**Bench robot arm for moving microplates**

**Who needs it and why**
- Screening labs place readers, washers and plate stacks round one bench and carry plates between them by hand. They want one robot arm in the middle that does it unattended.

**What it must do**
- Carry SBS-footprint plates (127.76 x 85.48 mm), 220 g filled and lidded.
- Pick a plate by its long or its short sides, and change from one to the other without using extra bench space.
- Serve stations all round, with no pause to unwind.
- Read each plate's barcode.

**Targets**
- Reach: at least 530 mm from the robot's main axis to the plate's centre.
- Vertical travel: at least 540 mm on a flat bench.
- Speed: at least 600 mm/s vertically and 150°/s about the main axis.
- Sag when taking up a full plate at full reach: 0.5 mm at most.
- Teaching: led by hand with no more than 20 N.
- Power loss: the arm stays where it is and the plate stays held.

**Limits**
- Foot inside a 400 mm circle; nothing higher than 950 mm in any position.
- Mass 25 kg at most.
- 24 V DC supply, 110 W at most.
- Bolts to the bench with M6 screws.
- 15 to 40 °C; wiped with 70 % ethanol; small spills happen.

**Business**
- 150 a year.
- Factory cost: €6,000 at most.
- Maker: a small laboratory-automation workshop. Tooling for the whole product may cost €40,000, and two fitters assemble it with hand tools.

## Design

**1. What the brief loads**

I design for 250 g, or 2.5 N at the fingers. With the forearm at right angles to the upper arm, this load twists the upper arm with 2.5 N × 372 mm = 0.93 N m. Hand teaching rules out drives that cannot run backward. Power loss rules out an arm that needs current to stay up.

**2. A column that turns with its arm**

- A six-axis arm carries gravity in several joints, and each needs a brake and a costly gear.
- An arm hinged to a fixed column is blocked by the column behind it.
- I choose a column on a turntable, with a lift and two horizontal links. Only the lift works against gravity.

The links are 216 and 205 mm, and the pads' middle lies 167 mm from the wrist, so reach is 588 mm. The forearm is shorter so that it can fold past the column. Its wrist end has a radius of 29 mm and then reaches 18 mm behind the main axis. The upper arm's deep root begins at 22 mm, which leaves 4 mm. A 216 mm forearm would hit it.

Slip ring capsules in the hollow elbow and wrist shafts, and a through-bore slip ring in the base, let all three joints turn without end.

**3. A place to change grip**

The column stands off centre, which frees the middle of the foot. A fixed post passes up through the base slip ring and carries a plate nest. The robot sets a plate down, moves round by 90° and takes it by the other sides. The ribs leave 0.64 mm in length and 0.72 mm in width. A plate's corner sweeps a radius of 76.9 mm, and the column's nearest trim edge is at 79.7 mm. A raised dam under the nest keeps spills from the slip ring and bearing.

**4. A lift meant to stay put**

- A screw of 10 mm lead would need 3,600 rpm for 600 mm/s.
- A belt with an unbalanced arm needs a brake, and about 31 N × 0.6 m/s = 19 W more while rising.
- I choose a 9 mm toothed belt with a steel counterweight of about 2.7 kg inside the column. A 24-tooth pulley moves the arm 72 mm a turn, so 600 mm/s takes 500 rpm.

The space from turntable to head plate is 731 mm. Less the 61 mm ball block, 30 mm lower buffer and 5 mm upper bumper, it leaves 635 mm of stroke. On a flat bench a limit sensor stops the tips 5 mm above the surface, leaving 598 mm.

The spine is one aluminium extrusion. It guides the weight and carries the rail, lift motor and three of the circuit boards.

**5. Turning the joints cheaply**

Strain-wave gears would strain the cost aim and resist the hand. Catalogue steppers with encoders and toothed belts serve both.

- **Base, 11.25:1.** A motor inside the column cover pulls itself round a fixed 180-tooth wheel. Its 16-tooth pulley alone would mesh with fewer than five teeth. A roller on the belt's back raises this to seven and tightens the belt.
- **Elbow, 9.9:1.** One stage from 16 teeth would need a wheel about 150 mm across, in an arm end 74 mm wide. Two stages, 16:48 and 20:66, fit.
- **Wrist, 6.45:1.** 16:48 and 20:43.

The last stages carry three times the motor's torque, so they use GT3 belts; the rest are HTD. The two kinds do not interchange, which service must respect.

**6. Links that hold the plate level**

Crossed roller bearings take the tilting load in one row each. The upper arm is a milled tray with 2.5 mm floor and side walls. A 2.5 mm motor plate closes it to a box, because an open tray would twist under the 0.93 N m. The forearm is an H section with belts under its deck and the motor above.

The gripper hangs at three points, set by M4 knobs. Front and tail knobs are 64 mm apart, so one turn tilts it about 0.6°. A spring holds it against the knobs with about 15 N/mm × 3.7 mm = 56 N.

**7. A grip meant to survive power loss**

A self-locking worm motor turns a brass pinion between two racks. For 12 N on each jaw it needs 24 N × 5 mm = 0.12 N m of its 0.2 N m. Squeezed with 12 N from each side, a 2.5 N plate stays up with a friction coefficient of about 0.1. The pads open to 133 mm and shut to 76 mm, which covers both plate sides. A camera module in the gripper's nose reads barcodes.

The stop circuit brakes the axes before relays cut motor power. Controllers and encoders stay live and keep the pose.

**8. Making 150 a year**

- **Base, turntable, nest, link frames, carriage, jaws, wrist plate:** milled 6061 aluminium, anodised. Pockets need round corners. The base's well also removes about 4 kg.
- **Spine:** extruded 6063 aluminium, sawn, machined and anodised, with screw ports in the section.
- **Shafts, collars, axles, knobs:** turned, with the toothed wheels' grooves milled afterwards.
- **Head plate, motor plate, chassis, fingers, tips:** laser-cut blanks of one thickness, then drilled. Guards are also bent.
- **Nine covers:** polyurethane cast in soft tools and painted. Nine injection tools at even €10,000 each would take more than twice the tooling budget. Shapes must open along the pull.
- **Counterweight:** sawn steel bar, milled and zinc plated.
- **Rack and pinion:** brass, the rack milled and the pinion hobbed.
- **Bought:** motors, bearings, rails, belts, motor pulleys, slip rings, camera, sensors, energy chain, buffer and screws.

**9. Order of assembly**

1. Screw the socket into the base, turn its insert until an angled plug's cable leaves sideways, and lock it. Fit post, slip ring, toothed wheel and bearing; lay in the base belt.
2. Build rail, counterweight, lift drive and carriage on the spine; add turntable and base motor.
3. Lower the column onto the bearing. Fit deck, nest and roller, then chain and boards.
4. Bolt on the upper arm, then its drive, then the forearm with its wrist.
5. Hang the gripper; fit knobs, shell and fingers.
6. Fit the arm cover, head plate, light band, column covers and cap.
7. Level the gripper, home the axes and try the stop circuit.

**10. Check against the brief**

- Reach: met, 588 mm against 530 mm.
- Vertical travel: met, 598 mm on a flat bench against 540 mm.
- Height: met. The column is 800 mm, but the arm's cover rises to 823 mm at the top of the stroke; 950 mm is allowed.
- Foot: met by the robot itself, 356 mm across. A straight cable plug in the rim would reach past the 400 mm circle, so an angled one, not in the model yet, comes with the robot. It has 200 − 178 = 22 mm beyond the socket, to be checked on its data sheet. The socket's insert turns and locks, so that the cable leaves sideways, not into the bench 14 mm below.
- Both plate sides, regripping and endless turning: met, but the gripper must fold in while the elbow passes the column.
- M6 mounting: met, four bolts.
- Mass: estimated 20.5 kg; to be weighed.
- Payload and speeds: to be tested. 150°/s needs 281 rpm at the base motor, but torque at speed is unchecked.
- Sag: to be tested. The links alone are estimated at 0.18 mm; bearings and rail add to it.
- Hand force: estimated 17 N at worst, on the lift; to be tested.
- Power loss: the worm locks the jaws, but the foam pads relax with time, so the grip after hours without power is to be tested. The lift's imbalance, about 6.5 N with a plate, must stay below motor cogging and friction; to be tested.
- Supply: rated 96 W; peaks to be tested.
- Barcode reading, spills, ethanol and temperature: to be tested.
- Factory cost and tooling: not costed. Steppers, belts and soft tools serve it.
- Assembly by two fitters with hand tools, 150 a year: not shown; the hours must be timed on a first build.

Still open: the lift has no brake or belt catch, so a broken belt drops the arm onto its buffer or, on a flat bench, onto its finger tips first. This can hurt a hand, so safety with a broken belt is missed, and before release the carriage must get a catch that has stopped a falling arm in a test. What trips the catch, what it grips and how far the arm may fall first have still to be worked out. The counterweight must grow by the catch's mass, or the lift's imbalance and hand force rise. The model has neither the catch nor the heavier counterweight yet. The base has no end stop or brake and holds its angle by motor torque. Without power, only cogging and friction hold base, elbow and wrist. How far a moving arm then coasts must be worked out and tried; if it doesn't stay in place, these joints need brakes.

design.py (build123d, millimetres) builds the pieces and their assembly, and ends with product, the parts list, where each made piece names the folder of its shop programs. Its other words: bodies: what moves as one, the first standing still; joins: how the copies of a body hold; joints: a tree, each at 0 in the pose drawn; after: joints that move first; stops: copies that meet at the end of a range; couples: gears, screws, belts and cables; order: each copy with the way it comes from, and how far; show: about six seconds of the product at work; stands: false if it is held, hung or bolted down; mounted: what a wall, door or bench holds; along: threaded on before the wire is fixed; planet: wheels on a carrier; carries: the load of its use; yearly: how many are made in a year; spec: the ratings, loads, sizes and flows of such a product; turn: leaves its place by turning; harnesses: wires and cables with their ends, holds and runs, cut to length. Part 1 of 3:

FILE: design.py
import math
from functools import cache

from build123d import *


BASE_TURN, ELBOW_TURN, WRIST_TURN = -40, 52, -72
UPPER_L, FORE_L = 216, 205
ARM_Z, FORE_Z, GRIP_Z = 435, 399, 340  # undersides of the upper arm's frame and the gripper's chassis, and between them the forearm's zero level
ELBOW_Z, WRIST_Z = 437.5, 373.5  # undersides of the joints' bearings
LIFT_DOWN, LIFT_UP = -320, 315
JAW_SHUT, JAW_OPEN = -18, 10.5  # 76 to 133 between the pads: an SBS plate is 127.76 x 85.48, and from 80.5 wide above its flange

# Belts, HTD 3M, and GT3 (3MGT) in the last stages of elbow and wrist: teeth of pulley, wheel and belt
PITCH, CORD, BACK, GROOVE_W, GROOVE_H, FLANK, TOOTH_R, FACE = 3, 0.38, 1.18, 1.9, 1.3, 10, 0.3, 7
GROOVES, GT_BACK = {"HTD": (GROOVE_W, GROOVE_H, TOOTH_R), "GT3": (1.7, 1.14, 0.25)}, 1.26
BASE_DRIVE, LIFT_DRIVE = (16, 180, 211), (24, 24, 486)
STEP_DRIVE, ELBOW_DRIVE = (16, 48, 64), (20, 66, 128)  # the elbow's two stages
FORE_DRIVE, WRIST_DRIVE = (16, 48, 106), (20, 43, 64)  # the wrist's two stages
BASE_MOTOR, ROLLER_AT, ROLLER_D, ROLLER_BORE, ROLLER_H = (-64.5, 119.5), (-58, 89), 22, 8, 7  # a bearing 608 tightens the base belt and wraps it round 7 teeth

# Each axis finds its zero by a magnet, in its wheel or in the counterweight
BASE_HOME_R, ELBOW_HOME_R, WRIST_HOME_R, MAGNET_D, MAGNET_H, MAGNET_SEAT = 77, 20, 15, 5, 3, 5.2
LIFT_MAGNET_Z, LIFT_HOME, LIFT_LIMIT = 454, 305, -283  # on a flat bench, the limit stops the tips 5 above it
SENSOR_L, SENSOR_W, SENSOR_T, SENSOR_HOLES = 25.5, 11, 3, [(-8.5, 0), (8.5, 0)]

# Base and turntable
BASE_R, BASE_H, BASE_FLAT, BASE_CORNER, BASE_FLOOR, WELL_R = 178, 31, 152, 174, 4, 148.5
LUG_W, LUG_R, BOLT_R, SCALLOP_X, SCALLOP_D, DOCK_D, SOCKET_Z = 50, 176, 166, 46, 40, 5.5, 14
SLEW_Z, SLEW_H, SLEW_BORE, SLEW_D = 14, 15, 55, 120
TABLE_Z, DECK_Z, FOOT_Z, STEP_Y, RIM_CHAMFER, STEP_CHAMFER = 32, 41, 44, 68, 2, 1.5
NEST_R, NEST_Z, NEST_T, RIB_H, NEST_L, NEST_W = 76, 45, 5, 3, 128.4, 86.2  # SBS nest, both ways round
POST_D, POST_HOLES = 20, [(-4.5, 0), (4.5, 0)]
RING_HOLES, SENSOR_TURN, BUFFER_AT = [(-18, 0), (18, 0)], 158, [(0, 89)]
DUCT_TURN, DUCT_L, DUCT_HOLES = 134, 120, [(x, y) for x in (68, 92) for y in (-9, 9)]  # the supply's way under the turntable
DAM_D, DAM_W, DAM_H = 140, 3, 2.5

# Column
FRONT_Y, BACK_R, TOP_Z, BAND_T, HEIGHT, COVER_WALL = 76, 176, 775, 5, 800, 3.5
CHANNEL, TRIM_W, COVER_Z = 27, 15, FOOT_Z + 1
SLOTTED_SIDE = [(-93, FOOT_Z), (-103, 400), (-105, TOP_Z)]
FLARED_SIDE = [(134, FOOT_Z), (80, 377), (56, TOP_Z)]
SLOT_ZS, SLOT_W, SLOT_Y = [81 + 40 * k for k in range(17)], 6, 111
COVER_HOLES, STANDOFF_L, COVER_SEAT = [(109, z) for z in (261, 461, 661)], 40, -96
SPINE_X, SPINE_Y, SPINE_BACK = 42, 106, 164.5
PORTS = [(-36, 101.5), (-46, 153), (46, 153)]
RAIL_L, RAIL_Z, BLOCK_L, BLOCK_Y = 700, 424.5, 61, 78
RAIL_HOLES = [(0, RAIL_Z + 60 * (k - 5.5)) for k in range(12)]
LIFT_Y, LIFT_Z, BELT_X = 112, 74, 27.5
CLAMP_X, CLAMP_Z, CLAMP_T, END_CLAMP_L, WEIGHT_Z, WEIGHT_CLAMP_Z = 21, RAIL_Z, 4, 31, 409, 416.5
WEIGHT_X, WEIGHT_Y, WEIGHT_H, GLIDE_T = (-37, 36), (113.5, 160.5), 110, 0.5
HOLLOW = (WEIGHT_X[0] - 1, WEIGHT_X[1] + 1, WEIGHT_Y[0] - 1, WEIGHT_Y[1] + 1)
CHAIN_X, CHAIN_Y, CHAIN_Z, CHAIN_R, CHAIN_H, CHAIN_W, CHAIN_ROOM, CHAIN_LINK, CHAIN_RUN = -48, 88, 425, 18, 10, 12, 7, 16.7, 11  # the middle between its ends
CHAIN_HOLES, ANCHOR_HOLES, CABLE_X, TIE_Z = [(CHAIN_Y, CHAIN_Z - 4), (CHAIN_Y, CHAIN_Z - 12)], [(109, 125), (109, 416)], -20, 433
SHEET_T, GUARD_X, GUARD_Y, GUARD_W, GUARD_FOOT, GUARD_HOLES = 1.5, 27.5, 98, 18, 14, [(9.5, -4.5), (9.5, 4.5)]
PULLEY_GUARD_H, IDLER_GUARD_H = 39, 16
BUMPER_W, BUMPER_Y, BUMPER_T, HEAD_HOLE = 34, (85.5, 101.5), 5, [(SPINE_X - 2.5, 95.5)]

# Boards
BOARD_W, BOARD_T, SPACER_H, BOARD_Y = 36, 1.6, 3, 127
DRIVE_L, DRIVE_HOLES, DRIVER_AT, ARM_BOARD_X, FORE_BOARD_X = 60, [(-17, 13), (17, 13), (-1.5, -13)], (10.5, -9.5), -14, 120
GRIP_BOARD_L, GRIP_BOARD_HOLES, GRIP_BOARD_X = 50, [(-20.5, 13), (11, 0)], 37
CONTROL_L, CONTROL_HOLES = 130, [(-50, 0), (50, 0)]
LAMP_HOLES, LAMP_PLUG = [(-59.5, 89), (42, 89), (-59.5, 145)], (-72, 120)

# Elbow and wrist, from the bearing's underside
BEARING_BORE, BEARING_D, BEARING_H, HUB_D, RETAINER_T = 20, 36, 8, 25, 2.5
NIP = 0.15  # the outer ring stands so far out of its seat, for the retainer to press it shut
ELBOW_TEETH_Z, WRIST_TEETH_Z, ELBOW_SEAT, WRIST_SEAT, ELBOW_RING_Z, WRIST_RING_Z = 10.5, 12.5, 14.5, 18, 21.5, 23.5
CAPSULE_L, CAPSULE_HOLES, SHAFT_BORE, SLEEVE_L = 17, [(0, -6.8), (0, 6.8)], 6.8, 5
STEP_SEAT, AXLE_D, AXLE_L, SMALL_D, SMALL_H, FLANGE_T, SPIGOT_D = 7.5, 5, 15, 11, 5, 0.5, 14  # each step pulley on two bearings 685
MOUNT_T, BRIDGE_T, BUSH_D = 2.5, 3, 7

# Upper arm: x outward from the base's axis
ROOT_X, ROOT_R, ELBOW_R, NOSE_X, FRAME_X, FRAME_H, FLOOR, SEAM, WALL = -72, 56, 37, 202, -62, 21, 2.5, 7, 2
ARM_HOLES = [(y, 13) for y in (-36, 0, 36)]
BRIDGE_HOLES, TOP_HOLES, COVER_POST = [(172, -5), (172, 5)], [(-66, -42), (-66, 42)], [(140, 0)]

# Forearm: x outward from the elbow
FORE_R, WRIST_R, COLLAR_D, FORE_WALL, FORE_LOW, FORE_SLOPE = 36, 29, 54, 1.8, -8.5, 0.05
FORE_KEEL, FORE_SOLE, FORE_SEAT, FORE_DECK, FORE_H, FORE_TOP, FORE_BAY = -10.5, -5, 3, 6, 13, 20, 26
FORE_POSTS = [(x, side * y) for x, y in ((82, 22), (178, 21)) for side in (-1, 1)]
SOLE_HOLES, KEEL_HOLES = [(12, -28), (12, 28)], [(122, -26.5), (122, 26.5)]
STRIP = Pos(118, 0, 22.5) * Rot(0, 5, 0)

# Gripper: x forward from the wrist
GRIP_HALF, GRIP_LOW, GRIP_SEAM, GRIP_TOP, CHASSIS_T, PLATE_Z, PLATE_T = 60, -20, 13, 18, 4, 25, 4
KNOBS, TAIL, SPRING_AT, KNOB_D, KNOB_H = [(45, -33), (45, 33)], [(-19, 0)], [(19, 0)], 23, 7
SPRING_D, SPRING_WIRE, SPRING_L, SPRING_FREE, SPRING_Z = 10, 1.3, 8.5, 12.2, 18.5
TAIL_WAY, SEAT_D, SEAT_T = 6.5, 11, 3  # the tail screw sways as the gripper pitches
GRIP_POSTS = [(0, -19), (0, 19), (80.5, -42), (80.5, 42)]
JAW_X, JAW_Y, JAW_Z, JAW_WEB, JAW_RAIL_HOLES = 65, 32.6, -10, 3.5, [20 * k - 50 for k in range(6)]
MODULE, PINION_TEETH, PINION_Z, RACK_X, RACK_W, RACK_GAPS, BACKLASH = 0.5, 20, -9, 45, 4.5, range(-9, 15), 0.04
RACK_HOLES, FINGER_HOLES, TIP_HOLES = [(37, -6.5), (43, -6.5)], [(61.5, -13.5), (68.5, -13.5)], [(146, -43), (188, -43)]
FINGER_T, TIP_T, TIP_X, TIP_L, PAD_T, PAD_L, PAD_H = 6, 2, 167, 60, 2, 16, 6  # the fingers' thickness and the pads
WORM_HOLES, WORM_LEAD, CAMERA_HOLES = [(33, -5), (33, 5)], (33, -26), [(81, -9), (81, 9)]

CUT = Mode.SUBTRACT
FACING = {"+Z": Rot(0, 0, 0), "-Z": Rot(180, 0, 0), "+X": Rot(0, 90, 0), "-X": Rot(0, -90, 0), "+Y": Rot(-90, 0, 0), "-Y": Rot(90, 0, 0)}


def polar(r, *angles):
    return [(r * math.cos(math.radians(a)), r * math.sin(math.radians(a))) for a in angles]


def square(pitch, x=0, y=0):
    return [(x + i * pitch / 2, y + j * pitch / 2) for i in (-1, 1) for j in (-1, 1)]


def tip_r(teeth):
    return teeth * PITCH / math.tau - CORD


def centres(pulley, wheel, belt):
    """The distance between the axes at which the belt is taut."""
    step, apart = tip_r(wheel) - tip_r(pulley), belt * PITCH / 2
    for _ in range(20):
        a = math.asin(step / apart)
        apart = ((belt - (pulley + wheel) / 2) * PITCH / 2 - a * step) / math.cos(a)
    return apart


def at(points, height, way="+Z"):
    """Places that face one way; points are (x, y), (y, z) or (x, z) across it."""
    return [Pos({"Z": (u, v, height), "X": (height, u, v), "Y": (u, height, v)}[way[1]]) * FACING[way] for u, v in points]


SLEW_OUTER, SLEW_INNER = (polar(r, *[22.5 + 45 * k for k in range(8)]) for r in (52.5, 32.5))
IDLER_Z = LIFT_Z + centres(*LIFT_DRIVE)
STEP_X, FORE_STEP_X = UPPER_L - centres(*ELBOW_DRIVE), FORE_L - centres(*WRIST_DRIVE)
ELBOW_MOTOR_X, WRIST_MOTOR_X = STEP_X - centres(*STEP_DRIVE), FORE_STEP_X - centres(*FORE_DRIVE)
LIFT_R = tip_r(LIFT_DRIVE[0])
NEMA17, NEMA23, FLAT50 = 31, 47.14, 40  # pitch of the motors' screws
BLOCK_HOLES, STEM_HOLES = square(26, 0, RAIL_Z), square(16)
CLAMP_HOLES, WEIGHT_HOLES = ([(CLAMP_X, z - 6), (CLAMP_X, z + 6)] for z in (CLAMP_Z, WEIGHT_CLAMP_Z))
MOUNT_HOLES = [(-42 + 39 * k, side * (45.7 - 2.5 * k)) for k in range(6) for side in (-1, 1)]
BELLY_HOLES = [(x, y) for x in (55, -42) for y in (-30, 30)]
WHEEL_HOLES, RETAINER_HOLES, COLLAR_HOLES = polar(7.25, 0, 90, 180, 270), polar(22.5, *range(0, 360, 45)), polar(24.5, *range(-100, 101, 40))
BASE = Rot(0, 0, BASE_TURN)
ARM = Pos(0, 0, ARM_Z) * Rot(0, 0, -90)
FORE = ARM * Pos(UPPER_L, 0, FORE_Z - ARM_Z) * Rot(0, 0, ELBOW_TURN)
GRIP = FORE * Pos(FORE_L, 0, GRIP_Z - FORE_Z) * Rot(0, 0, WRIST_TURN)
DUCT = Rot(0, 0, DUCT_TURN)
BASE_BOARD, LIFT_BOARD, CONTROL_BOARD = (Plane((-SPINE_X - SPACER_H, BOARD_Y, z), (0, 0, -1), (-1, 0, 0)).location for z in (220, 350, 570))
LIFT_SENSORS = [Plane((-SPINE_X, BOARD_Y, LIFT_MAGNET_Z - lift), (0, -1, 0), (-1, 0, 0)).location for lift in (LIFT_HOME, LIFT_LIMIT)]
SPINE_BOARDS = [(BASE_BOARD, DRIVE_HOLES), (LIFT_BOARD, DRIVE_HOLES), (CONTROL_BOARD, CONTROL_HOLES)]
GUARD_SCREWS = [(GUARD_X + across, GUARD_Y - along) for along, across in GUARD_HOLES]


# ---- Features

def level(z):
    return Plane.XY.offset(z)


def block(x0, x1, y0, y1, z0, z1, mode=Mode.ADD):
    with Locations(((x0 + x1) / 2, (y0 + y1) / 2, (z0 + z1) / 2)):
        Box(abs(x1 - x0), abs(y1 - y0), abs(z1 - z0), mode=mode)


def patch(x0, x1, y0, y1, r=0, mode=Mode.ADD):
    with Locations(((x0 + x1) / 2, (y0 + y1) / 2)):
        RectangleRounded(x1 - x0, y1 - y0, r, mode=mode) if r else Rectangle(x1 - x0, y1 - y0, mode=mode)


def posts(points, d, start, end, axis="Z", mode=Mode.ADD):
    with Locations(*at(points, (start + end) / 2, "+" + axis)):
        Cylinder(d / 2, abs(end - start), mode=mode)


def holes(points, d, start, end, axis="Z"):
    posts(points, d, start, end, axis, CUT)


def sinks(points, thread, z, way="+Z"):
    """Countersinks for ISO 10642 heads."""
    with Locations(*at(points, z, way)):
        Cone(thread / 2, 1.12 * thread, 0.62 * thread, align=(Align.CENTER, Align.CENTER, Align.MAX), mode=CUT)


def slots(points, d, play, z0, z1, turn=0):
    with Locations(*at(points, z0)):
        add(Rot(0, 0, turn) * Pos(-play / 2, 0) * Solid.extrude(link(d / 2, d / 2, play), (0, 0, z1 - z0)), mode=CUT)


def link(r1, r2, length):
    """The outline round a circle at the origin and one further along x."""
    turn = math.degrees(math.acos((r1 - r2) / length))
    near = polar(r1, turn, 180, -turn)
    far = [(x + length, y) for x, y in polar(r2, -turn, 0, turn)]
    return Face(Wire([Edge.make_three_point_arc(*near), Edge.make_line(near[2], far[0]), Edge.make_three_point_arc(*far), Edge.make_line(far[2], near[0])]))


def turned(section):
    """Revolves (r, z) points about z."""
    revolve(Face(Wire.make_polygon([(r, 0, z) for r, z in section])), Axis.Z)


def tube(outer, inner, length):
    with BuildPart() as ring:
        turned([(inner / 2, 0), (outer / 2, 0), (outer / 2, length), (inner / 2, length)])
    return ring.part


def belt_groove(teeth, profile):
    """A wheel's rim with one groove: round root, flared flanks, rounded tips."""
    width, depth, tip = GROOVES[profile]
    r = width / 2
    with BuildSketch() as rim:
        Circle(tip_r(teeth))
        add(Pos(tip_r(teeth) - depth + r, 0) * link(r, r + 2 * math.sin(math.radians(FLANK)), 2), mode=CUT)
        fillet(rim.vertices().group_by(Axis.X)[-1], tip)
    return rim.sketch


def belt_grooves(teeth, z, profile="HTD"):
    r, turn = tip_r(teeth), Rot(0, 0, 360 / teeth)
    *groove, rim = belt_groove(teeth, profile).edges().sort_by(SortBy.LENGTH)
    start, end = rim.vertices().sort_by(Axis.Y)
    land = Edge.make_three_point_arc(end.center(), polar(r, 180 / teeth)[0], (turn * start).center())
    outline = Wire([Rot(0, 0, 360 * k / teeth) * edge for k in range(teeth) for edge in (*groove, land)])
    with Locations((0, 0, z)):
        add(Solid.extrude(Face(Wire.make_circle(r + 1), [outline]), (0, 0, FACE)), mode=CUT)


def bent_angle(leg, foot, width):
    """Sheet with one bend about z: the leg lies along -x, the foot along y."""
    with BuildPart() as angle:
        with BuildSketch() as bent:
            patch(-SHEET_T, 0, 0, foot)
            patch(-leg, 0, 0, SHEET_T)
            fillet(bent.vertices().sort_by_distance((-SHEET_T, SHEET_T))[0], SHEET_T)
            fillet(bent.vertices().sort_by_distance((0, 0))[0], 2 * SHEET_T)
        extrude(amount=width / 2, both=True)
    return angle.part


def crown(x, y, z, along, across):
    """All that lies under a roof with its top at (x, y, z), curved by one radius along x and another across."""
    with BuildPart() as roof:
        with BuildSketch(Plane.YZ):
            with BuildLine():
                sag = 90**2 / (2 * across)
                bow = Bezier((-90, along - sag), (0, along + sag), (90, along - sag))
                Polyline(bow @ 1, (90, along - 100), (-90, along - 100), bow @ 0)
            make_face()
        revolve(axis=Axis.Y, revolution_arc=60)
    return Pos(x, y, z - along) * Rot(0, -30, 0) * roof.part


# ---- Base

def make_base():
    with BuildPart() as base:
        with BuildSketch():
            Circle(BASE_R)
            Rectangle(2 * BASE_FLAT, 2 * BASE_FLAT, mode=Mode.INTERSECT)
            Rectangle(2 * BASE_CORNER, 400, rotation=45, mode=Mode.INTERSECT)
            for turn in (0, 90):  # docking lugs
                RectangleRounded(2 * LUG_R, LUG_W, 2, rotation=turn)
        extrude(amount=BASE_H)
        fillet([e for e in base.edges().filter_by(Axis.Z) if math.hypot(e.center().X, e.center().Y) < BASE_FLAT + 5], 5.5)
        for turn in range(0, 360, 90):  # a scallop with a docking hole at each side of a lug
            with Locations(Rot(0, 0, turn)):
                holes([(-SCALLOP_X, BOLT_R), (SCALLOP_X, BOLT_R)], SCALLOP_D, 7, BASE_H)
                holes([(-SCALLOP_X, SOCKET_Z), (SCALLOP_X, SOCKET_Z)], DOCK_D, 135, BASE_FLAT, "Y")
        with BuildSketch(level(BASE_FLOOR)):
            Circle(WELL_R)
            Circle(62, mode=CUT)
            Circle(45)
            with Locations(Rot(0, 0, 45)):
                patch(0, 100, -9, 9)
                patch(100, BASE_CORNER - 8, -14, 14, 6)
        extrude(amount=BASE_H, mode=CUT)
        holes([(0, 0)], 130, SLEW_Z - 3, BASE_H)
        holes(SLEW_OUTER, 5, 0, SLEW_Z)
        holes(polar(120, 160), 54, 0, BASE_H)  # belt and roller are fitted through this window, which drains the well
        holes(polar(BOLT_R, 0, 90, 180, 270), 6.6, 0, BASE_H)  # M6 bench bolts
        holes(polar(BOLT_R, 0, 90, 180, 270), 11, 12, BASE_H)
        holes(POST_HOLES, 3.4, 0, BASE_FLOOR)
        sinks(POST_HOLES, 3, 0, "-Z")
        with Locations(Rot(0, 0, 45)):  # M16 x 1.5 for the M12 socket
            holes([(0, SOCKET_Z)], 16, BASE_CORNER - 9, BASE_CORNER, "X")
    return base.part


BASE_WHEEL = [(45, -3), (tip_r(BASE_DRIVE[1]) + 2, -3), (tip_r(BASE_DRIVE[1]) + 2, 2), (tip_r(BASE_DRIVE[1]), 2), (tip_r(BASE_DRIVE[1]), 2 + FACE), (SLEW_D / 2 + 0.1, 2 + FACE), (SLEW_D / 2 + 0.1, 0), (45, 0)]


def make_base_wheel():
    with BuildPart() as wheel:
        turned(BASE_WHEEL)
        belt_grooves(BASE_DRIVE[1], 2)
        holes(SLEW_OUTER, 5.5, -3, 0)
        holes([(BASE_HOME_R, 0)], MAGNET_SEAT, FACE, 2 + FACE)
    return wheel.part


POST_L = NEST_Z - BASE_FLOOR
POST = [(0, 0), (POST_D / 2 - 0.52, 0), (POST_D / 2 - 0.02, 0.5), (POST_D / 2 - 0.02, POST_L - 0.5), (POST_D / 2 - 0.52, POST_L), (0, POST_L)]


def make_post():
    with BuildPart() as post:
        turned(POST)
        for z, way in ((0, 1), (POST_L, -1)):
            holes(POST_HOLES, 3, z, z + 8 * way)
            holes(POST_HOLES, 2.5, z, z + 10 * way)
    return post.part


def make_nest():
    with BuildPart() as nest:
        posts([(0, 0)], 2 * NEST_R, 0, NEST_T)
        with BuildSketch(level(NEST_T)):  # ribs round an SBS plate, 127.76 x 85.48
            with PolarLocations(0, 4):
                for side in (-1, 1):
                    with Locations((54.5 * side, NEST_W / 2 + 1.5)):
                        SlotOverall(10, 3)
                    with Locations((28 * side, NEST_L / 2 + 1.5)):
                        SlotOverall(9, 3)
        extrude(amount=RIB_H)
        chamfer(nest.edges().group_by(Axis.Z)[-1], 1)
        with BuildSketch(level(NEST_T)):
            RectangleRounded(96, 60, 3.5)
        extrude(amount=-0.5, mode=CUT)
        add(tube(DAM_D + 4, DAM_D - 2 * DAM_W - 4, DAM_H), mode=CUT)  # lies over the turntable's dam
        holes(POST_HOLES, 3.4, 0, NEST_T)
        sinks(POST_HOLES, 3, NEST_T - 0.5)
    return nest.part


def make_turntable():
    with BuildPart() as table:
        posts([(0, 0)], 2 * BASE_R, TABLE_Z, DECK_Z)
        chamfer(table.edges().group_by(Axis.Z)[-1], RIM_CHAMFER)
        with BuildSketch(level(DECK_Z)) as pad:  # the raised seat of column and nest
            Circle(BASE_R - RIM_CHAMFER)
            patch(-BASE_R, BASE_R, STEP_Y, BASE_R, mode=Mode.INTERSECT)
            Circle(NEST_R + 1)
            fillet([v for v in pad.vertices() if abs(v.Y - STEP_Y) < 0.01], 6)
        extrude(amount=FOOT_Z - DECK_Z)
        chamfer(table.edges().group_by(Axis.Z)[-1], STEP_CHAMFER)
        add(Pos(0, 0, FOOT_Z) * tube(DAM_D, DAM_D - 2 * DAM_W, DAM_H))  # keeps spills from slip ring and bearing
        holes([(0, 0)], 28, 0, FOOT_Z)
        holes(polar(BOLT_R, 29, 151), 10.5, 0, FOOT_Z)  # the bench bolts go in through these
        holes(SLEW_INNER + PORTS, 5.5, 0, FOOT_Z)
        holes(SLEW_INNER, 9.5, 38, FOOT_Z)
        holes(PORTS, 9.5, 0, 37.5)
        holes(RING_HOLES, 6.5, 0, FOOT_Z)  # drive the slip ring by two screw heads, with play
        holes(BUFFER_AT, 4, 0, FOOT_Z)
        holes(GUARD_SCREWS, 3, 0, FOOT_Z)
        blind = [p for x, _ in SENSOR_HOLES for p in polar(BASE_HOME_R + x, SENSOR_TURN)] + [tuple((DUCT * Pos(p)).position)[:2] for p in DUCT_HOLES]
        holes(blind, 3, 0, TABLE_Z + 5)
        holes(blind, 2.5, 0, TABLE_Z + 7)
        with BuildSketch():  # the counterweight dips in here
            patch(*HOLLOW, 1.8)
        extrude(amount=FOOT_Z, mode=CUT)
        with BuildSketch(level(37)), Locations(BASE_MOTOR):
            RectangleRounded(44, 44, 5.5)
        extrude(amount=10, mode=CUT)
        holes([BASE_MOTOR], 22.4, 0, FOOT_Z)
        holes(square(NEMA17, *BASE_MOTOR), 3.4, 0, FOOT_Z)
        holes(square(NEMA17, *BASE_MOTOR), 7, 0, TABLE_Z + 2)
        slots([ROLLER_AT], 5.5, 6, 0, FOOT_Z)  # the belt is tightened from above
        slots(polar(DUCT_L / 2, DUCT_TURN), 8, DUCT_L, 0, 38.5, DUCT_TURN)
        holes(polar(DUCT_L, DUCT_TURN), 15, 0, FOOT_Z)
    return table.part


def make_duct_cover():
    with BuildPart() as cover:
        with BuildSketch():
            patch(40, DUCT_L - 6, -8, 8, 1)
            patch(63, 97, -13.5, 13.5, 3)
        extrude(amount=1)
        holes(DUCT_HOLES, 3.4, 0, 1)
    return cover.part


ROLLER_Z = SLEW_Z + 2
ROLLER_AXLE = [(2.5, 0), (ROLLER_BORE / 2, 0), (ROLLER_BORE / 2, ROLLER_H), (6, ROLLER_H), (6, ROLLER_H + 1), (8, ROLLER_H + 1), (8, TABLE_Z - ROLLER_Z), (2.5, TABLE_Z - ROLLER_Z)]


def make_roller_axle():
    with BuildPart() as axle:
        turned(ROLLER_AXLE)
    return axle.part


def make_distance_ring():  # lifts the turntable off the bearing's outer ring
    with BuildPart() as ring:
        add(tube(78, 52, TABLE_Z - SLEW_Z - SLEW_H))
        holes(SLEW_INNER, 5.5, 0, TABLE_Z)
    return ring.part


def make_deck():
    with BuildPart() as deck:
        with BuildSketch() as outline:
            Circle(BASE_R - 3)
            patch(-BASE_R, BASE_R, STEP_Y - 0.5, BASE_R, mode=CUT)
            Circle(NEST_R + 1.5, mode=CUT)
            fillet(outline.vertices(), 5.5)
        extrude(amount=0.5)
    return deck.part


# ---- Column

def spine_section():
    with BuildSketch() as section:
        patch(-SPINE_X, SPINE_X, SPINE_Y, SPINE_BACK)
        fillet(section.vertices().group_by(Axis.Y)[-1], 5)
        fillet(section.vertices().group_by(Axis.Y)[0], 1)
        patch(SPINE_X - 5, SPINE_X, FRONT_Y + 5, SPINE_Y + 5, 1)
        patch(*HOLLOW, 1, CUT)
        with Locations(*PORTS):
            Circle(5.5)
            Circle(2.1, mode=CUT)
    return section.sketch


def make_spine():
    with BuildPart() as spine:
        extrude(Pos(0, 0, FOOT_Z) * spine_section(), TOP_Z - FOOT_Z)
        holes(PORTS, 5, FOOT_Z, FOOT_Z + 16)
        holes(PORTS, 5, TOP_Z - 16, TOP_Z)
        holes(HEAD_HOLE, 3, TOP_Z - 8, TOP_Z)
        holes(HEAD_HOLE, 2.5, TOP_Z - 10, TOP_Z)
        with BuildSketch(Plane.XZ.offset(1 - SPINE_Y)):  # room for the lift pulley and the idler
            patch(17, SPINE_X - 5, 0, LIFT_Z + 16.5, 3.3)
            patch(17, SPINE_X - 5, IDLER_Z - 17, HEIGHT, 5.5)
        extrude(amount=-9, mode=CUT)
        holes(RAIL_HOLES, 4, SPINE_Y, SPINE_Y + 7, "Y")
        holes(WEIGHT_HOLES, 7, HOLLOW[3], SPINE_BACK, "Y")  # reach the counterweight's belt clamp
        holes([(LIFT_Y, LIFT_Z)], 38.3, SPINE_X - 5, SPINE_X, "X")
        holes(square(NEMA23, LIFT_Y, LIFT_Z), 4, SPINE_X - 5, SPINE_X, "X")
        with BuildSketch(Plane.YZ.offset(SPINE_X)), Locations((LIFT_Y, IDLER_Z)):  # the idler slides to tighten the belt
            SlotCenterToCenter(4, 5.5, rotation=90)
        extrude(amount=-5, mode=CUT)
        for side in (-1, 1):
            holes(COVER_HOLES, 4, side * SPINE_X, side * (SPINE_X - 10), "X")
            holes(COVER_HOLES, 3.3, side * SPINE_X, side * (SPINE_X - 12), "X")
        holes(ANCHOR_HOLES, 3, -SPINE_X, 8 - SPINE_X, "X")
        holes(ANCHOR_HOLES, 2.5, -SPINE_X, 10 - SPINE_X, "X")
        seats = SPINE_BOARDS + [(sensor, SENSOR_HOLES) for sensor in LIFT_SENSORS]
        holes([tuple((seat * Pos(p)).position)[1:] for seat, points in seats for p in points], 3, -SPINE_X, 4 - SPINE_X, "X")
    return spine.part


def column_half(side, inset):
    """What lies between the column's middle, its flat front, its round back and one bowed side."""
    way = math.copysign(1, side[0][0])
    with BuildPart() as half:
        with BuildSketch(Plane.XZ.offset(-FRONT_Y - inset)):
            with BuildLine():
                bow = Spline(*[(x - way * inset, z) for x, z in side])
                Polyline(bow @ 1, (0.3 * way, TOP_Z), (0.3 * way, FOOT_Z), bow @ 0)
            make_face()
        extrude(amount=BACK_R, dir=(0, 1, 0))
        posts([(0, 0)], 2 * (BACK_R - inset), 0, HEIGHT, mode=Mode.INTERSECT)
        fillet([e for e in half.edges() if e.length > 700 and abs(e.center().X) > 1], 5 - inset)
        with Locations(*[(0, 0, z - 2) for z in SLOT_ZS]):  # grooves carry the slots on round the back
            add(tube(2 * BACK_R + 2, 2 * (BACK_R - inset - 1), 4), mode=CUT)
    return half.part


def column_shell(side):
    way = math.copysign(1, side[0][0])
    with BuildPart() as shell:
        add(column_half(side, 0))
        add(column_half(side, COVER_WALL), mode=CUT)
        block(0, way * (CHANNEL + 4), 0, SPINE_Y, 0, HEIGHT, CUT)
        block(0, way * (CHANNEL + TRIM_W + 0.2), 0, FRONT_Y + 1, 0, HEIGHT, CUT)  # the trim's seat
        block(-BASE_R, BASE_R, 0, BASE_R, 0, COVER_Z, CUT)
    return shell.part


def side_x(side, z):
    return Edge.make_spline([Vector(p) for p in side]).find_intersection_points(Axis((0, z, 0), (math.copysign(1, side[0][0]), 0, 0)))[0].X


def make_slotted_cover():
    with BuildPart() as cover:
        add(column_shell(SLOTTED_SIDE))
        with BuildSketch(Plane.YZ.offset(-34)), Locations(*[(SLOT_Y + 50, z) for z in SLOT_ZS]):
            SlotOverall(100, SLOT_W)
        extrude(amount=-100, mode=CUT)
        for y, z in COVER_HOLES:
            posts([(y, z)], 14, -SPINE_X - STANDOFF_L, side_x(SLOTTED_SIDE, z) + 2, "X")
        holes(COVER_HOLES, 5.2, -SPINE_X, -BACK_R, "X")
        holes(COVER_HOLES, 9, COVER_SEAT, -BACK_R, "X")
    return cover.part


def make_flared_cover():
    with BuildPart() as cover:
        add(column_shell(FLARED_SIDE))
        with Locations(*[(BACK_R / 2, FRONT_Y, z) for z in SLOT_ZS]):  # fine lines across the front
            Box(BACK_R, 0.6, 1, mode=CUT)
        for y, z in COVER_HOLES:
            posts([(y, z)], 15, SPINE_X, side_x(FLARED_SIDE, z) - 2, "X")
        holes(COVER_HOLES, 5.2, SPINE_X, BACK_R, "X")
        holes(COVER_HOLES, 9, SPINE_X + 4, BACK_R, "X")
    return cover.part


def make_trim():
    with BuildPart() as trim:
        block(-TRIM_W / 2, TRIM_W / 2, -1, 1, 0, TOP_Z - COVER_Z)
    return trim.part


def cap_outline(grow):
    with BuildSketch() as outline:
        Circle(BACK_R + grow)
        patch(SLOTTED_SIDE[2][0] - grow, FLARED_SIDE[2][0] + grow, FRONT_Y - grow, 200, mode=Mode.INTERSECT)
        fillet(outline.vertices(), 5 + grow)
    return outline.sketch


def head_outline(gap):
    with BuildSketch() as outline:
        for x0, x1, y0, y1 in ((-64, 46.5, 85, 159), (-8, 8, 80, 100), (30, 52, 146, 159)):
            patch(x0 - gap, x1 + gap, y0 - gap, y1 + gap, 3 + gap)
    return outline.sketch


def make_head_plate():
    with BuildPart() as plate:
        with BuildSketch():
            add(head_outline(0))
            patch(*HOLLOW[:3], BACK_R, 1, CUT)  # counterweight and idler rise into the cap
            patch(18, HOLLOW[1], LIFT_Y - 14, LIFT_Y + 14, 2, CUT)
        extrude(amount=BAND_T)
        holes(PORTS, 5.5, 0, BAND_T)
        holes(LAMP_HOLES + GUARD_SCREWS, 3, 0, BAND_T)
        holes(HEAD_HOLE, 3.4, 0, BAND_T)
        sinks(HEAD_HOLE, 3, BAND_T)
    return plate.part


def make_bumper():  # the lift's upper stop, 70 Shore A: it lies round the rail and meets the block's end
    with BuildPart() as bumper:
        with BuildSketch() as outline:
            patch(-BUMPER_W / 2, BUMPER_W / 2, *BUMPER_Y)
            patch(-7.5, 7.5, 80.5, BUMPER_Y[1])
            patch(-8.5, 8.5, 90, SPINE_Y, mode=CUT)
            fillet(outline.vertices(), 1)
        extrude(amount=BUMPER_T)
    return bumper.part


def make_light_band():
    with BuildPart() as band:
        with BuildSketch():
            add(cap_outline(1.5))
            add(head_outline(0.2), mode=CUT)
            patch(*HOLLOW, 1, CUT)
            patch(LAMP_PLUG[0] - 5, 0, LAMP_PLUG[1] - 6, LAMP_PLUG[1] + 6, 1, CUT)
        extrude(amount=BAND_T)
    return band.part


def make_cap():
    top = HEIGHT - TOP_Z - BAND_T
    with BuildPart() as room:
        extrude(cap_outline(-2), top)
        add(crown(-5, 112, top - 2.5, 310, 600), mode=Mode.INTERSECT)
        holes(PORTS, 15, 0, top)
    with BuildPart() as cap:
        extrude(cap_outline(1.5), top + 1)
        add(crown(-5, 112, top, 310, 600), mode=Mode.INTERSECT)
        add(room.part, mode=CUT)
        holes(PORTS, 5.5, 0, top)
        holes(PORTS, 9.5, 5, top)
    return cap.part


def make_counterweight():
    with BuildPart() as weight:
        block(*WEIGHT_X, *WEIGHT_Y, WEIGHT_Z - WEIGHT_H / 2, WEIGHT_Z + WEIGHT_H / 2)
        block(16, SPINE_X, 0, LIFT_Y + LIFT_R + BACK, 0, HEIGHT, CUT)  # the belt's seat
        with BuildSketch(Plane.XZ.offset(-LIFT_Y)):  # deeper, to pass the pulleys' flanges
            patch(16, 60, 0, WEIGHT_CLAMP_Z - 10, 6.5)
            patch(16, 60, WEIGHT_CLAMP_Z + 10, HEIGHT, 6.5)
        extrude(amount=-14, mode=CUT)
        holes(WEIGHT_HOLES, 3.4, *WEIGHT_Y, "Y")
        holes(WEIGHT_HOLES, 6.5, 149, WEIGHT_Y[1], "Y")
        holes([(BOARD_Y, LIFT_MAGNET_Z)], 12, WEIGHT_X[0], WEIGHT_X[0] + MAGNET_H, "X")  # wide, so that the steel doesn't short the magnet
    return weight.part


def make_glide():
    with BuildPart() as glide:
        with BuildSketch():
            RectangleRounded(80, 28, 3)
        extrude(amount=GLIDE_T)
    return glide.part


def make_carriage():
    with BuildPart() as carriage:
        with BuildSketch(Plane.XZ.offset(FRAME_X)) as plate:
            patch(-48, 48, ARM_Z - 6, ARM_Z + FRAME_H + 2)
            patch(-26, 26, 404, ARM_Z - 6)
            fillet(plate.vertices().filter_by_position(Axis.Y, 400, 440), 4.5)
        extrude(amount=-8)
        block(-24, 17, 70, BLOCK_Y, 405, 444)
        block(-24, -17, BLOCK_Y, BLOCK_Y + 4, 405, 444)  # bears on the block's datum side
        block(-24, -19, BLOCK_Y, CHAIN_Y + 8, 405, 444)  # carries the chain's moving end
        for side in (-1, 1):  # the arm stands square on these
            block(side * 33, side * 43, -FRAME_X - 3, -FRAME_X, ARM_Z - 6, ARM_Z)
        holes([(CHAIN_Y + side * 4, TIE_Z) for side in (-1, 1)], 3.4, -24, -19, "X")
        holes(CHAIN_HOLES, 3, -24, -19, "X")
        holes(BLOCK_HOLES, 4.5, -FRAME_X, BLOCK_Y, "Y")
        holes(BLOCK_HOLES, 7.6, -FRAME_X, 66.5, "Y")
        holes(CLAMP_HOLES, 3.4, -FRAME_X, 70, "Y")
        holes(CLAMP_HOLES, 6.2, -FRAME_X, 65, "Y")
        holes([(x, ARM_Z + z) for x, z in ARM_HOLES], 5, -FRAME_X, 70, "Y")
        holes([(y, -x) for x, y in TOP_HOLES], 3, 450, 458)
        holes([(y, -x) for x, y in TOP_HOLES], 2.5, 448, 458)
    return carriage.part


def make_belt_holder():
    face = LIFT_Y - LIFT_R - BACK
    with BuildPart() as holder:
        with BuildSketch(level(CLAMP_Z - END_CLAMP_L / 2)) as outline:
            patch(CLAMP_X - 3.4, CLAMP_X + 3.4, 70, face)
            patch(CLAMP_X, 33, face - 6, face)
            fillet(outline.vertices().sort_by_distance((CLAMP_X + 3.4, face - 6))[0], 5.5)
        extrude(amount=END_CLAMP_L)
        holes(CLAMP_HOLES, 3.4, 70, face, "Y")
    return holder.part


def make_belt_clamp(width=12, half=10):
    with BuildPart() as clamp:
        block(-3.5, width, -half, half, -CLAMP_T, 0)
        block(-3.5, -2.2, -half, half, 0, 1)  # heel
        slots([(8, PITCH * (k - 2.5)) for k in range(6)], GROOVE_W, 10, -GROOVE_H, 1)  # take the belt's teeth
        holes([(0, -6), (0, 6)], 3, -CLAMP_T, 0)
    return clamp.part


def make_end_clamp():  # five teeth for each end of the lift belt; its arms pass between the pulleys' flanges
    with BuildPart() as clamp:
        add(make_belt_clamp(10.8, 9))
        for side in (-1, 1):
            block(2.2, 10.8, side * 9, side * END_CLAMP_L / 2, -CLAMP_T, 0)
            fillet(clamp.edges().filter_by(Axis.Z).sort_by_distance((2.2, side * 9, -CLAMP_T))[0], 2.2)
            slots([(6, side * PITCH * k) for k in (3.5, 4.5)], GROOVE_W, 14, -GROOVE_H, 1)
    return clamp.part


ANCHOR_Y, ANCHOR_WEB, ANCHOR_FOOT, ANCHOR_LIP, ANCHOR_TAB, ANCHOR_GAP = CHAIN_Y + CHAIN_W / 2 + 1, CHAIN_R + CHAIN_H / 2 + SHEET_T - CHAIN_X - SPINE_X, 20, 14, 22, 5
ANCHOR_ENDS = ANCHOR_HOLES[0][1] - ANCHOR_TAB / 2, ANCHOR_HOLES[1][1] + ANCHOR_TAB / 2


def make_cable_anchor():  # holds the chain's fixed end, and with the cover's front is its trough
    with BuildPart() as anchor:
        with Locations(Pos(-SPINE_X - ANCHOR_WEB, ANCHOR_Y + SHEET_T, sum(ANCHOR_ENDS) / 2) * Rot(0, 0, 180)):
            add(bent_angle(ANCHOR_WEB - ANCHOR_GAP, ANCHOR_LIP + SHEET_T, ANCHOR_ENDS[1] - ANCHOR_ENDS[0]))
        with Locations(*[(-SPINE_X, ANCHOR_Y, z) for _, z in ANCHOR_HOLES]):
            add(bent_angle(10, ANCHOR_FOOT, ANCHOR_TAB))
        holes(ANCHOR_HOLES + CHAIN_HOLES, 3.4, -BACK_R, 0, "X")
    return anchor.part


def guard(height):
    with BuildPart() as sheet:
        add(bent_angle(height, GUARD_FOOT, GUARD_W))
        holes(GUARD_HOLES, 3.4, -SHEET_T, 0, "X")
    return sheet.part


def make_pulley_guard():
    return guard(PULLEY_GUARD_H)


def make_idler_guard():
    return guard(IDLER_GUARD_H)


def board(length, points):
    with BuildPart() as laminate:
        block(-length / 2, length / 2, -BOARD_W / 2, BOARD_W / 2, 0, BOARD_T)
        holes(points, 3.2, 0, BOARD_T)
    return laminate.part


def make_drive_board():
    return board(DRIVE_L, DRIVE_HOLES)


def make_control_board():
    return board(CONTROL_L, CONTROL_HOLES)


def make_grip_board():
    return board(GRIP_BOARD_L, GRIP_BOARD_HOLES)


def make_lamp_board():  # lies face down over the light band, so its x runs the other way
    with BuildPart() as laminate:
        with BuildSketch():
            add(cap_outline(-3))
            patch(-82, BACK_R, 0, BACK_R, mode=Mode.INTERSECT)
            patch(-55, 40, 93.5, 162, 8, CUT)
            patch(28, BACK_R, 143, BACK_R, mode=CUT)
        extrude(amount=BOARD_T)
        holes(LAMP_HOLES, 3.2, 0, BOARD_T)
        mirror(about=Plane.YZ, mode=Mode.REPLACE)
    return laminate.part


# ---- Elbow and wrist

def shaft_section(teeth, low, seat, ring, flange=0):
    """A hollow shaft with its toothed wheel: journal, shoulder, flange, rim, recess for the screws, room for the slip ring."""
    r, bore, rim, floor = BEARING_BORE / 2, SHAFT_BORE / 2, tip_r(teeth), ring - CAPSULE_L - 1
    return [(bore, -2), (r - 0.4, -2), (r, -1.6), (r, BEARING_H), (HUB_D / 2, BEARING_H), (HUB_D / 2, low - flange), *[(rim + 1.5, low - flange), (rim + 1.5, low)] * bool(flange),
            (rim, low), (rim, low + FACE), (10.5, low + FACE), (10.5, seat), (4.6, seat), (4.6, floor), (bore, floor)]


ELBOW_SHAFT = shaft_section(ELBOW_DRIVE[1], ELBOW_TEETH_Z, ELBOW_SEAT, ELBOW_RING_Z, FLANGE_T)
WRIST_SHAFT = shaft_section(WRIST_DRIVE[1], WRIST_TEETH_Z, WRIST_SEAT, WRIST_RING_Z)


def make_elbow_shaft():
    with BuildPart() as shaft:
        turned(ELBOW_SHAFT)
        belt_grooves(ELBOW_DRIVE[1], ELBOW_TEETH_Z, "GT3")
        holes(WHEEL_HOLES, 2.7, -2, ELBOW_SEAT)
        holes([(-ELBOW_HOME_R, 0)], MAGNET_SEAT, ELBOW_TEETH_Z + FACE - MAGNET_H, ELBOW_RING_Z)
    return shaft.part


def make_wrist_shaft():
    with BuildPart() as shaft:
        turned(WRIST_SHAFT)
        belt_grooves(WRIST_DRIVE[1], WRIST_TEETH_Z, "GT3")
        holes(WHEEL_HOLES, 2.5, -2, 7.5)
        holes(WHEEL_HOLES, 2.05, -2, 9.5)
        holes([(-WRIST_HOME_R, 0)], MAGNET_SEAT, WRIST_TEETH_Z + FACE - MAGNET_H, WRIST_RING_Z)
    return shaft.part


STEP_PULLEY = [(SMALL_D / 2, 0), (tip_r(STEP_DRIVE[1]), 0), (tip_r(STEP_DRIVE[1]), FACE), (tip_r(ELBOW_DRIVE[0]), FACE), (tip_r(ELBOW_DRIVE[0]), 2 * FACE), (SPIGOT_D / 2, 2 * FACE),
               (SPIGOT_D / 2, 2 * FACE + FLANGE_T), (SMALL_D / 2, 2 * FACE + FLANGE_T), (SMALL_D / 2, STEP_SEAT), (4.75, STEP_SEAT), (4.75, SMALL_H), (SMALL_D / 2, SMALL_H)]
JOURNAL = STEP_SEAT + SMALL_H + 0.2
AXLE = [(1.6, 0), (AXLE_D / 2, 0), (AXLE_D / 2, JOURNAL), (3.25, JOURNAL), (3.25, JOURNAL + 0.5), (5, JOURNAL + 0.5), (5, AXLE_L), (1.6, AXLE_L)]


def make_step_pulley():
    with BuildPart() as pulley:
        turned(STEP_PULLEY)
        belt_grooves(STEP_DRIVE[1], 0)
        belt_grooves(ELBOW_DRIVE[0], FACE, "GT3")
    return pulley.part


def make_step_flange():
    return tube(22, SPIGOT_D + 0.2, FLANGE_T)


def make_axle():
    with BuildPart() as axle:
        turned(AXLE)
    return axle.part


def make_retainer():
    with BuildPart() as ring:
        posts([(0, 0)], COLLAR_D, 0, RETAINER_T)
        holes([(0, 0)], 31, 0, RETAINER_T)
        holes(RETAINER_HOLES, 3.4, 0, RETAINER_T)
        sinks(RETAINER_HOLES, 3, RETAINER_T)
    return ring.part


STEM_Z = FORE_Z + FORE_H - ELBOW_Z
ELBOW_COLLAR = [(3.5, STEM_Z), (15, STEM_Z), (15, -9.5), (36, -9.5), (36.5, -9), (36.5, -4), (36, -3.5), (HUB_D / 2, -3.5), (HUB_D / 2, 0), (10.02, 0), (10.02, -2.2), (3.5, -2.2)]


def make_elbow_collar():
    with BuildPart() as collar:
        turned(ELBOW_COLLAR)
        holes(WHEEL_HOLES, 2.5, -12, 0)
        holes(WHEEL_HOLES, 2.05, -14, 0)
        holes(STEM_HOLES, 3, STEM_Z, STEM_Z + 8)
        holes(STEM_HOLES, 2.5, STEM_Z, STEM_Z + 10)
    return collar.part


COLLAR_H = FORE_Z + FORE_SOLE - WRIST_Z
WRIST_COLLAR = [(BEARING_D / 2 + 0.3, NIP), (COLLAR_D / 2, NIP), (COLLAR_D / 2, COLLAR_H), (22, COLLAR_H), (22, 11), (16, 11), (16, BEARING_H), (BEARING_D / 2, BEARING_H), (BEARING_D / 2, NIP + 0.3)]


def make_wrist_collar():
    with BuildPart() as collar:
        turned(WRIST_COLLAR)
        block(-30, -8, -30, 30, WRIST_TEETH_Z - 1, COLLAR_H, CUT)  # the belt's way out
        holes(RETAINER_HOLES, 3, 0, 7)
        holes(RETAINER_HOLES, 2.5, 0, 8.5)
        holes(COLLAR_HOLES, 2.5, COLLAR_H - 7, COLLAR_H)
        holes(COLLAR_HOLES, 2.05, COLLAR_H - 8.5, COLLAR_H)
    return collar.part


# ---- Upper arm

def arm_outline(inset, start, end=300):
    with BuildSketch() as outline:
        add(Pos(ROOT_X - 8, 0) * link(ROOT_R - inset, ELBOW_R - inset, UPPER_L - ROOT_X + 8))
        patch(start, end, -60, 60, mode=Mode.INTERSECT)
    return outline.sketch


def make_arm_frame():
    elbow = [(UPPER_L, 0)]
    with BuildPart() as frame:
        with BuildSketch() as outline:
            add(arm_outline(3.5, FRAME_X))
            add(arm_outline(0, NOSE_X))  # the bright nose
            fillet([v for v in outline.vertices() if abs(v.X - NOSE_X) < 0.01 and abs(v.Y) < ELBOW_R], 3.1)
        extrude(amount=FRAME_H)
        with BuildSketch(level(FLOOR)) as room:
            add(arm_outline(6, FRAME_X + 8, UPPER_L - 30))
            with Locations(*MOUNT_HOLES):
                Circle(3.5, mode=CUT)
            patch(166, NOSE_X, -10, 10, mode=CUT)
            fillet(room.vertices(), 3.5)
        extrude(amount=FRAME_H, mode=CUT)
        with BuildSketch(level(12)):  # room for wheel and belt
            with Locations(*elbow):
                Circle(ELBOW_R - 3)
            patch(178, UPPER_L, -32, 32, 3.5)
        extrude(amount=FRAME_H, mode=CUT)
        holes(MOUNT_HOLES, 3, FRAME_H - 8.5, FRAME_H)
        holes(MOUNT_HOLES, 2.5, FRAME_H - 10.5, FRAME_H)
        holes(elbow, COLLAR_D + 0.6, 0, RETAINER_T + NIP)
        holes(elbow, BEARING_D, 0, RETAINER_T + BEARING_H)
        holes(elbow, 32, 0, FRAME_H)
        holes([(UPPER_L + x, y) for x, y in RETAINER_HOLES] + BELLY_HOLES + BRIDGE_HOLES, 3, 0, FRAME_H)
        holes(COVER_POST, 3.4, 0, FLOOR)
        holes(ARM_HOLES, 5.5, FRAME_X, FRAME_X + 8, "X")
    return frame.part


def make_motor_plate():  # closes the arm's frame to a box
    with BuildPart() as plate:
        with BuildSketch() as outline:
            add(arm_outline(3.5, FRAME_X + 4, 162))
            fillet(outline.vertices(), 3)
        extrude(amount=MOUNT_T)
        holes([(STEP_X, 0)], 3.4, 0, MOUNT_T)
        holes([(ARM_BOARD_X - y, x) for x, y in DRIVE_HOLES], 3, 0, MOUNT_T)
        slots([(ELBOW_MOTOR_X, 0)], 22.6, 3, 0, MOUNT_T)  # the motor slides to tighten the first belt
        slots(square(NEMA17, ELBOW_MOTOR_X), 3.4, 3, 0, MOUNT_T)
        slots(MOUNT_HOLES, 3.4, 4, 0, MOUNT_T)  # and the plate to tighten the second
        slots(COVER_POST, 9, 4, 0, MOUNT_T)
    return plate.part


def make_bridge():  # carries the elbow's slip ring and home sensor
    with BuildPart() as bridge:
        with BuildSketch():
            patch(166, UPPER_L + 10, -13, 13, 4)
        extrude(amount=BRIDGE_T)
        holes([(UPPER_L, 0)], 8.8, 0, BRIDGE_T)
        holes(BRIDGE_HOLES, 3.4, 0, BRIDGE_T)
        holes([(UPPER_L, y) for _, y in CAPSULE_HOLES], 2, 0, BRIDGE_T)
        holes([(UPPER_L - ELBOW_HOME_R, y) for y, _ in SENSOR_HOLES], 3, 0, BRIDGE_T)
    return bridge.part


def arm_hood(inset):
    with BuildPart() as hood:
        extrude(Pos(0, 0, SEAM) * arm_outline(inset, -200), 70, taper=1.5)
        block(-200, ROOT_X + 0.85 * inset, -60, 60, 0, 80, CUT)
        add(crown(0, 0, 73 - inset, 2300, 240), mode=Mode.INTERSECT)
        if not inset:
            fillet([e for e in hood.faces().sort_by(Axis.Z)[-1].edges() if e.center().X > 0], 2)
    return hood.part

def make_arm_cover():
    with BuildPart() as room:
        add(arm_hood(WALL))
        holes(COVER_POST, 8, 0, 80)
        for x, y in TOP_HOLES:  # screw bosses in the rear corners
            block(ROOT_X, x + 5, y - math.copysign(5, y), math.copysign(60, y), FRAME_H + 2, 80, CUT)
    with BuildPart() as cover:
        add(arm_hood(0))
        add(room.part, mode=CUT)
        block(NOSE_X - 0.8, 300, -60, 60, 0, FRAME_H + 0.3, CUT)
        block(ROOT_X, FRAME_X, -CHANNEL, CHANNEL, 0, FRAME_H + 0.5, CUT)
        block(ROOT_X, FRAME_X, CABLE_X - 5, CABLE_X + 5, 0, FRAME_H + 11, CUT)  # the cable's way in
        posts(COVER_POST, 8, FLOOR, SEAM)
        holes(COVER_POST, 2.3, FLOOR, FLOOR + 9)
        holes(TOP_HOLES, 3.4, 0, 80)
        holes(TOP_HOLES, 6.2, FRAME_H + 6, 80)
    return cover.part


def make_arm_belly():
    with BuildPart() as belly:
        extrude(Pos(0, 0, -WALL) * arm_outline(0, ROOT_X, NOSE_X - 0.8), SEAM + WALL)
        extrude(Pos(0, 0, -35) * arm_outline(0, ROOT_X, -22), 35)  # the deep root
        fillet(belly.edges().group_by(Axis.Z)[0], 1.5)
        extrude(arm_outline(WALL, ROOT_X + 1.7), SEAM, mode=CUT)
        extrude(Pos(0, 0, WALL - 35) * arm_outline(WALL, ROOT_X + 1.7, -22 - WALL), 35, mode=CUT)
        block(ROOT_X, FRAME_X, -CHANNEL, CHANNEL, WALL - 35, SEAM, CUT)
        holes([(UPPER_L, 0)], 2 * ELBOW_R + 2, -WALL, 0)
        posts(BELLY_HOLES[2:], 10, WALL - 35, 0)
        holes(BELLY_HOLES + COVER_POST, 3.4, -WALL, 0)
        holes(BELLY_HOLES[2:], 6.2, -35, -WALL)
    return belly.part


# ---- Forearm

def fore_outline(inset):
    return link(FORE_R - inset, WRIST_R - inset, FORE_L)


def make_fore_frame():  # an H section: belts under its deck, motor and board on it
    motor_bay, wheel_r = (WRIST_MOTOR_X - 27.5, WRIST_MOTOR_X + 27.5), 24.3
    with BuildPart() as frame:
        extrude(Pos(0, 0, FORE_KEEL) * fore_outline(2.1), FORE_TOP - FORE_KEEL)
        block(-40, -16, -40, 40, FORE_KEEL, FORE_TOP, CUT)
        for x0, x1, half in ((-40, 92, 40), (FORE_STEP_X, 300, wheel_r), (186, 300, 40)):
            block(x0, x1, -half, half, FORE_KEEL, FORE_SOLE, CUT)
        for x, z in ((100, 14), (160, FORE_DECK), (197, 1)):  # the webs step down under the cover
            block(x, 300, -40, 40, z, FORE_TOP, CUT)
        block(-40, 300, -FORE_BAY, FORE_BAY, FORE_H, FORE_TOP, CUT)
        for z, *room in ((FORE_DECK, motor_bay[0], 300, -FORE_BAY, FORE_BAY), (FORE_SEAT, *motor_bay, -FORE_BAY, FORE_BAY), (FORE_SOLE + 3, 183.5, 216, -14.5, 19)):
            with BuildSketch(level(z)):
                patch(*room, 3.5)
            extrude(amount=30, mode=CUT)
        slots(polar(10, -90), 7, 20, FORE_DECK, FORE_TOP, 90)  # the wires' way from the elbow
        with BuildSketch(level(FORE_SEAT - 2)):
            patch(-12, 100, -23.5, 23.5, 3.5)
        extrude(amount=-30, mode=CUT)
        with BuildSketch(level(FORE_DECK - MOUNT_T)):
            patch(78, 90, -25.5, 25.5, 3.5)
            patch(85, 150, -23.5, 23.5)
            patch(140, FORE_STEP_X + wheel_r, -wheel_r, wheel_r, 3.5)
        extrude(amount=-30, mode=CUT)
        holes(STEM_HOLES + FORE_POSTS, 3.4, 0, FORE_H)
        holes(STEM_HOLES, 6.2, 0, 3.5)
        for points, z in ((SOLE_HOLES, FORE_SOLE), (KEEL_HOLES, FORE_KEEL)):
            holes(points, 3, z, z + 7)
            holes(points, 2.5, z, z + 9)
        holes([(FORE_BOARD_X - x, -y) for x, y in DRIVE_HOLES] + [(FORE_L - WRIST_HOME_R, y) for y, _ in SENSOR_HOLES], 3, FORE_SOLE, FORE_DECK)
        slots([(WRIST_MOTOR_X, 0)], 22.4, 4, 0, FORE_DECK)  # motor and axle slide to tighten the belts
        slots(square(FLAT50, WRIST_MOTOR_X), 3.4, 4, 0, FORE_DECK)
        slots([(FORE_STEP_X - 1, 0)], 3.4, 3, 0, FORE_DECK)
        with Locations((FORE_L, 0)):
            holes([(0, 0)], 8.8, FORE_SOLE, FORE_DECK)
            holes(CAPSULE_HOLES, 2, FORE_SOLE, FORE_DECK)
            holes(COLLAR_HOLES, 2.7, FORE_SOLE, FORE_DECK)
    return frame.part


def fore_hood(inset):
    with BuildPart() as hood:
        extrude(fore_outline(inset), 30)
        add(crown(0, 0, 28.5 - inset, 1350, 400), mode=Mode.INTERSECT)
        if not inset:
            fillet(hood.faces().sort_by(SortBy.AREA)[-1].edges(), 2)
    return hood.part


def make_fore_cover():  # open at the rear, it slides forward from under the elbow's collar
    with BuildPart() as room:
        add(fore_hood(FORE_WALL))
        holes(FORE_POSTS, 7, FORE_DECK, 30)
    with BuildPart() as cover:
        add(fore_hood(0))
        add(room.part, mode=CUT)
        holes(FORE_POSTS, 2.3, FORE_DECK, FORE_DECK + 7.5)
        block(-FORE_R, 0, -FORE_R, FORE_R, 0, 30, CUT)
        holes([(0, 0)], 31, 0, 30)
        with Locations(STRIP):  # the light strip lies on a ledge
            add(Solid.extrude(Pos(-37, 0) * link(6, 6, 74), (0, 0, 2.6)).moved(Pos(0, 0, -1.6)))
            slots([(0, 0)], 8.4, 74, 0, 3)
            slots([(0, 0)], 5, 74, -3, 3)
    return cover.part
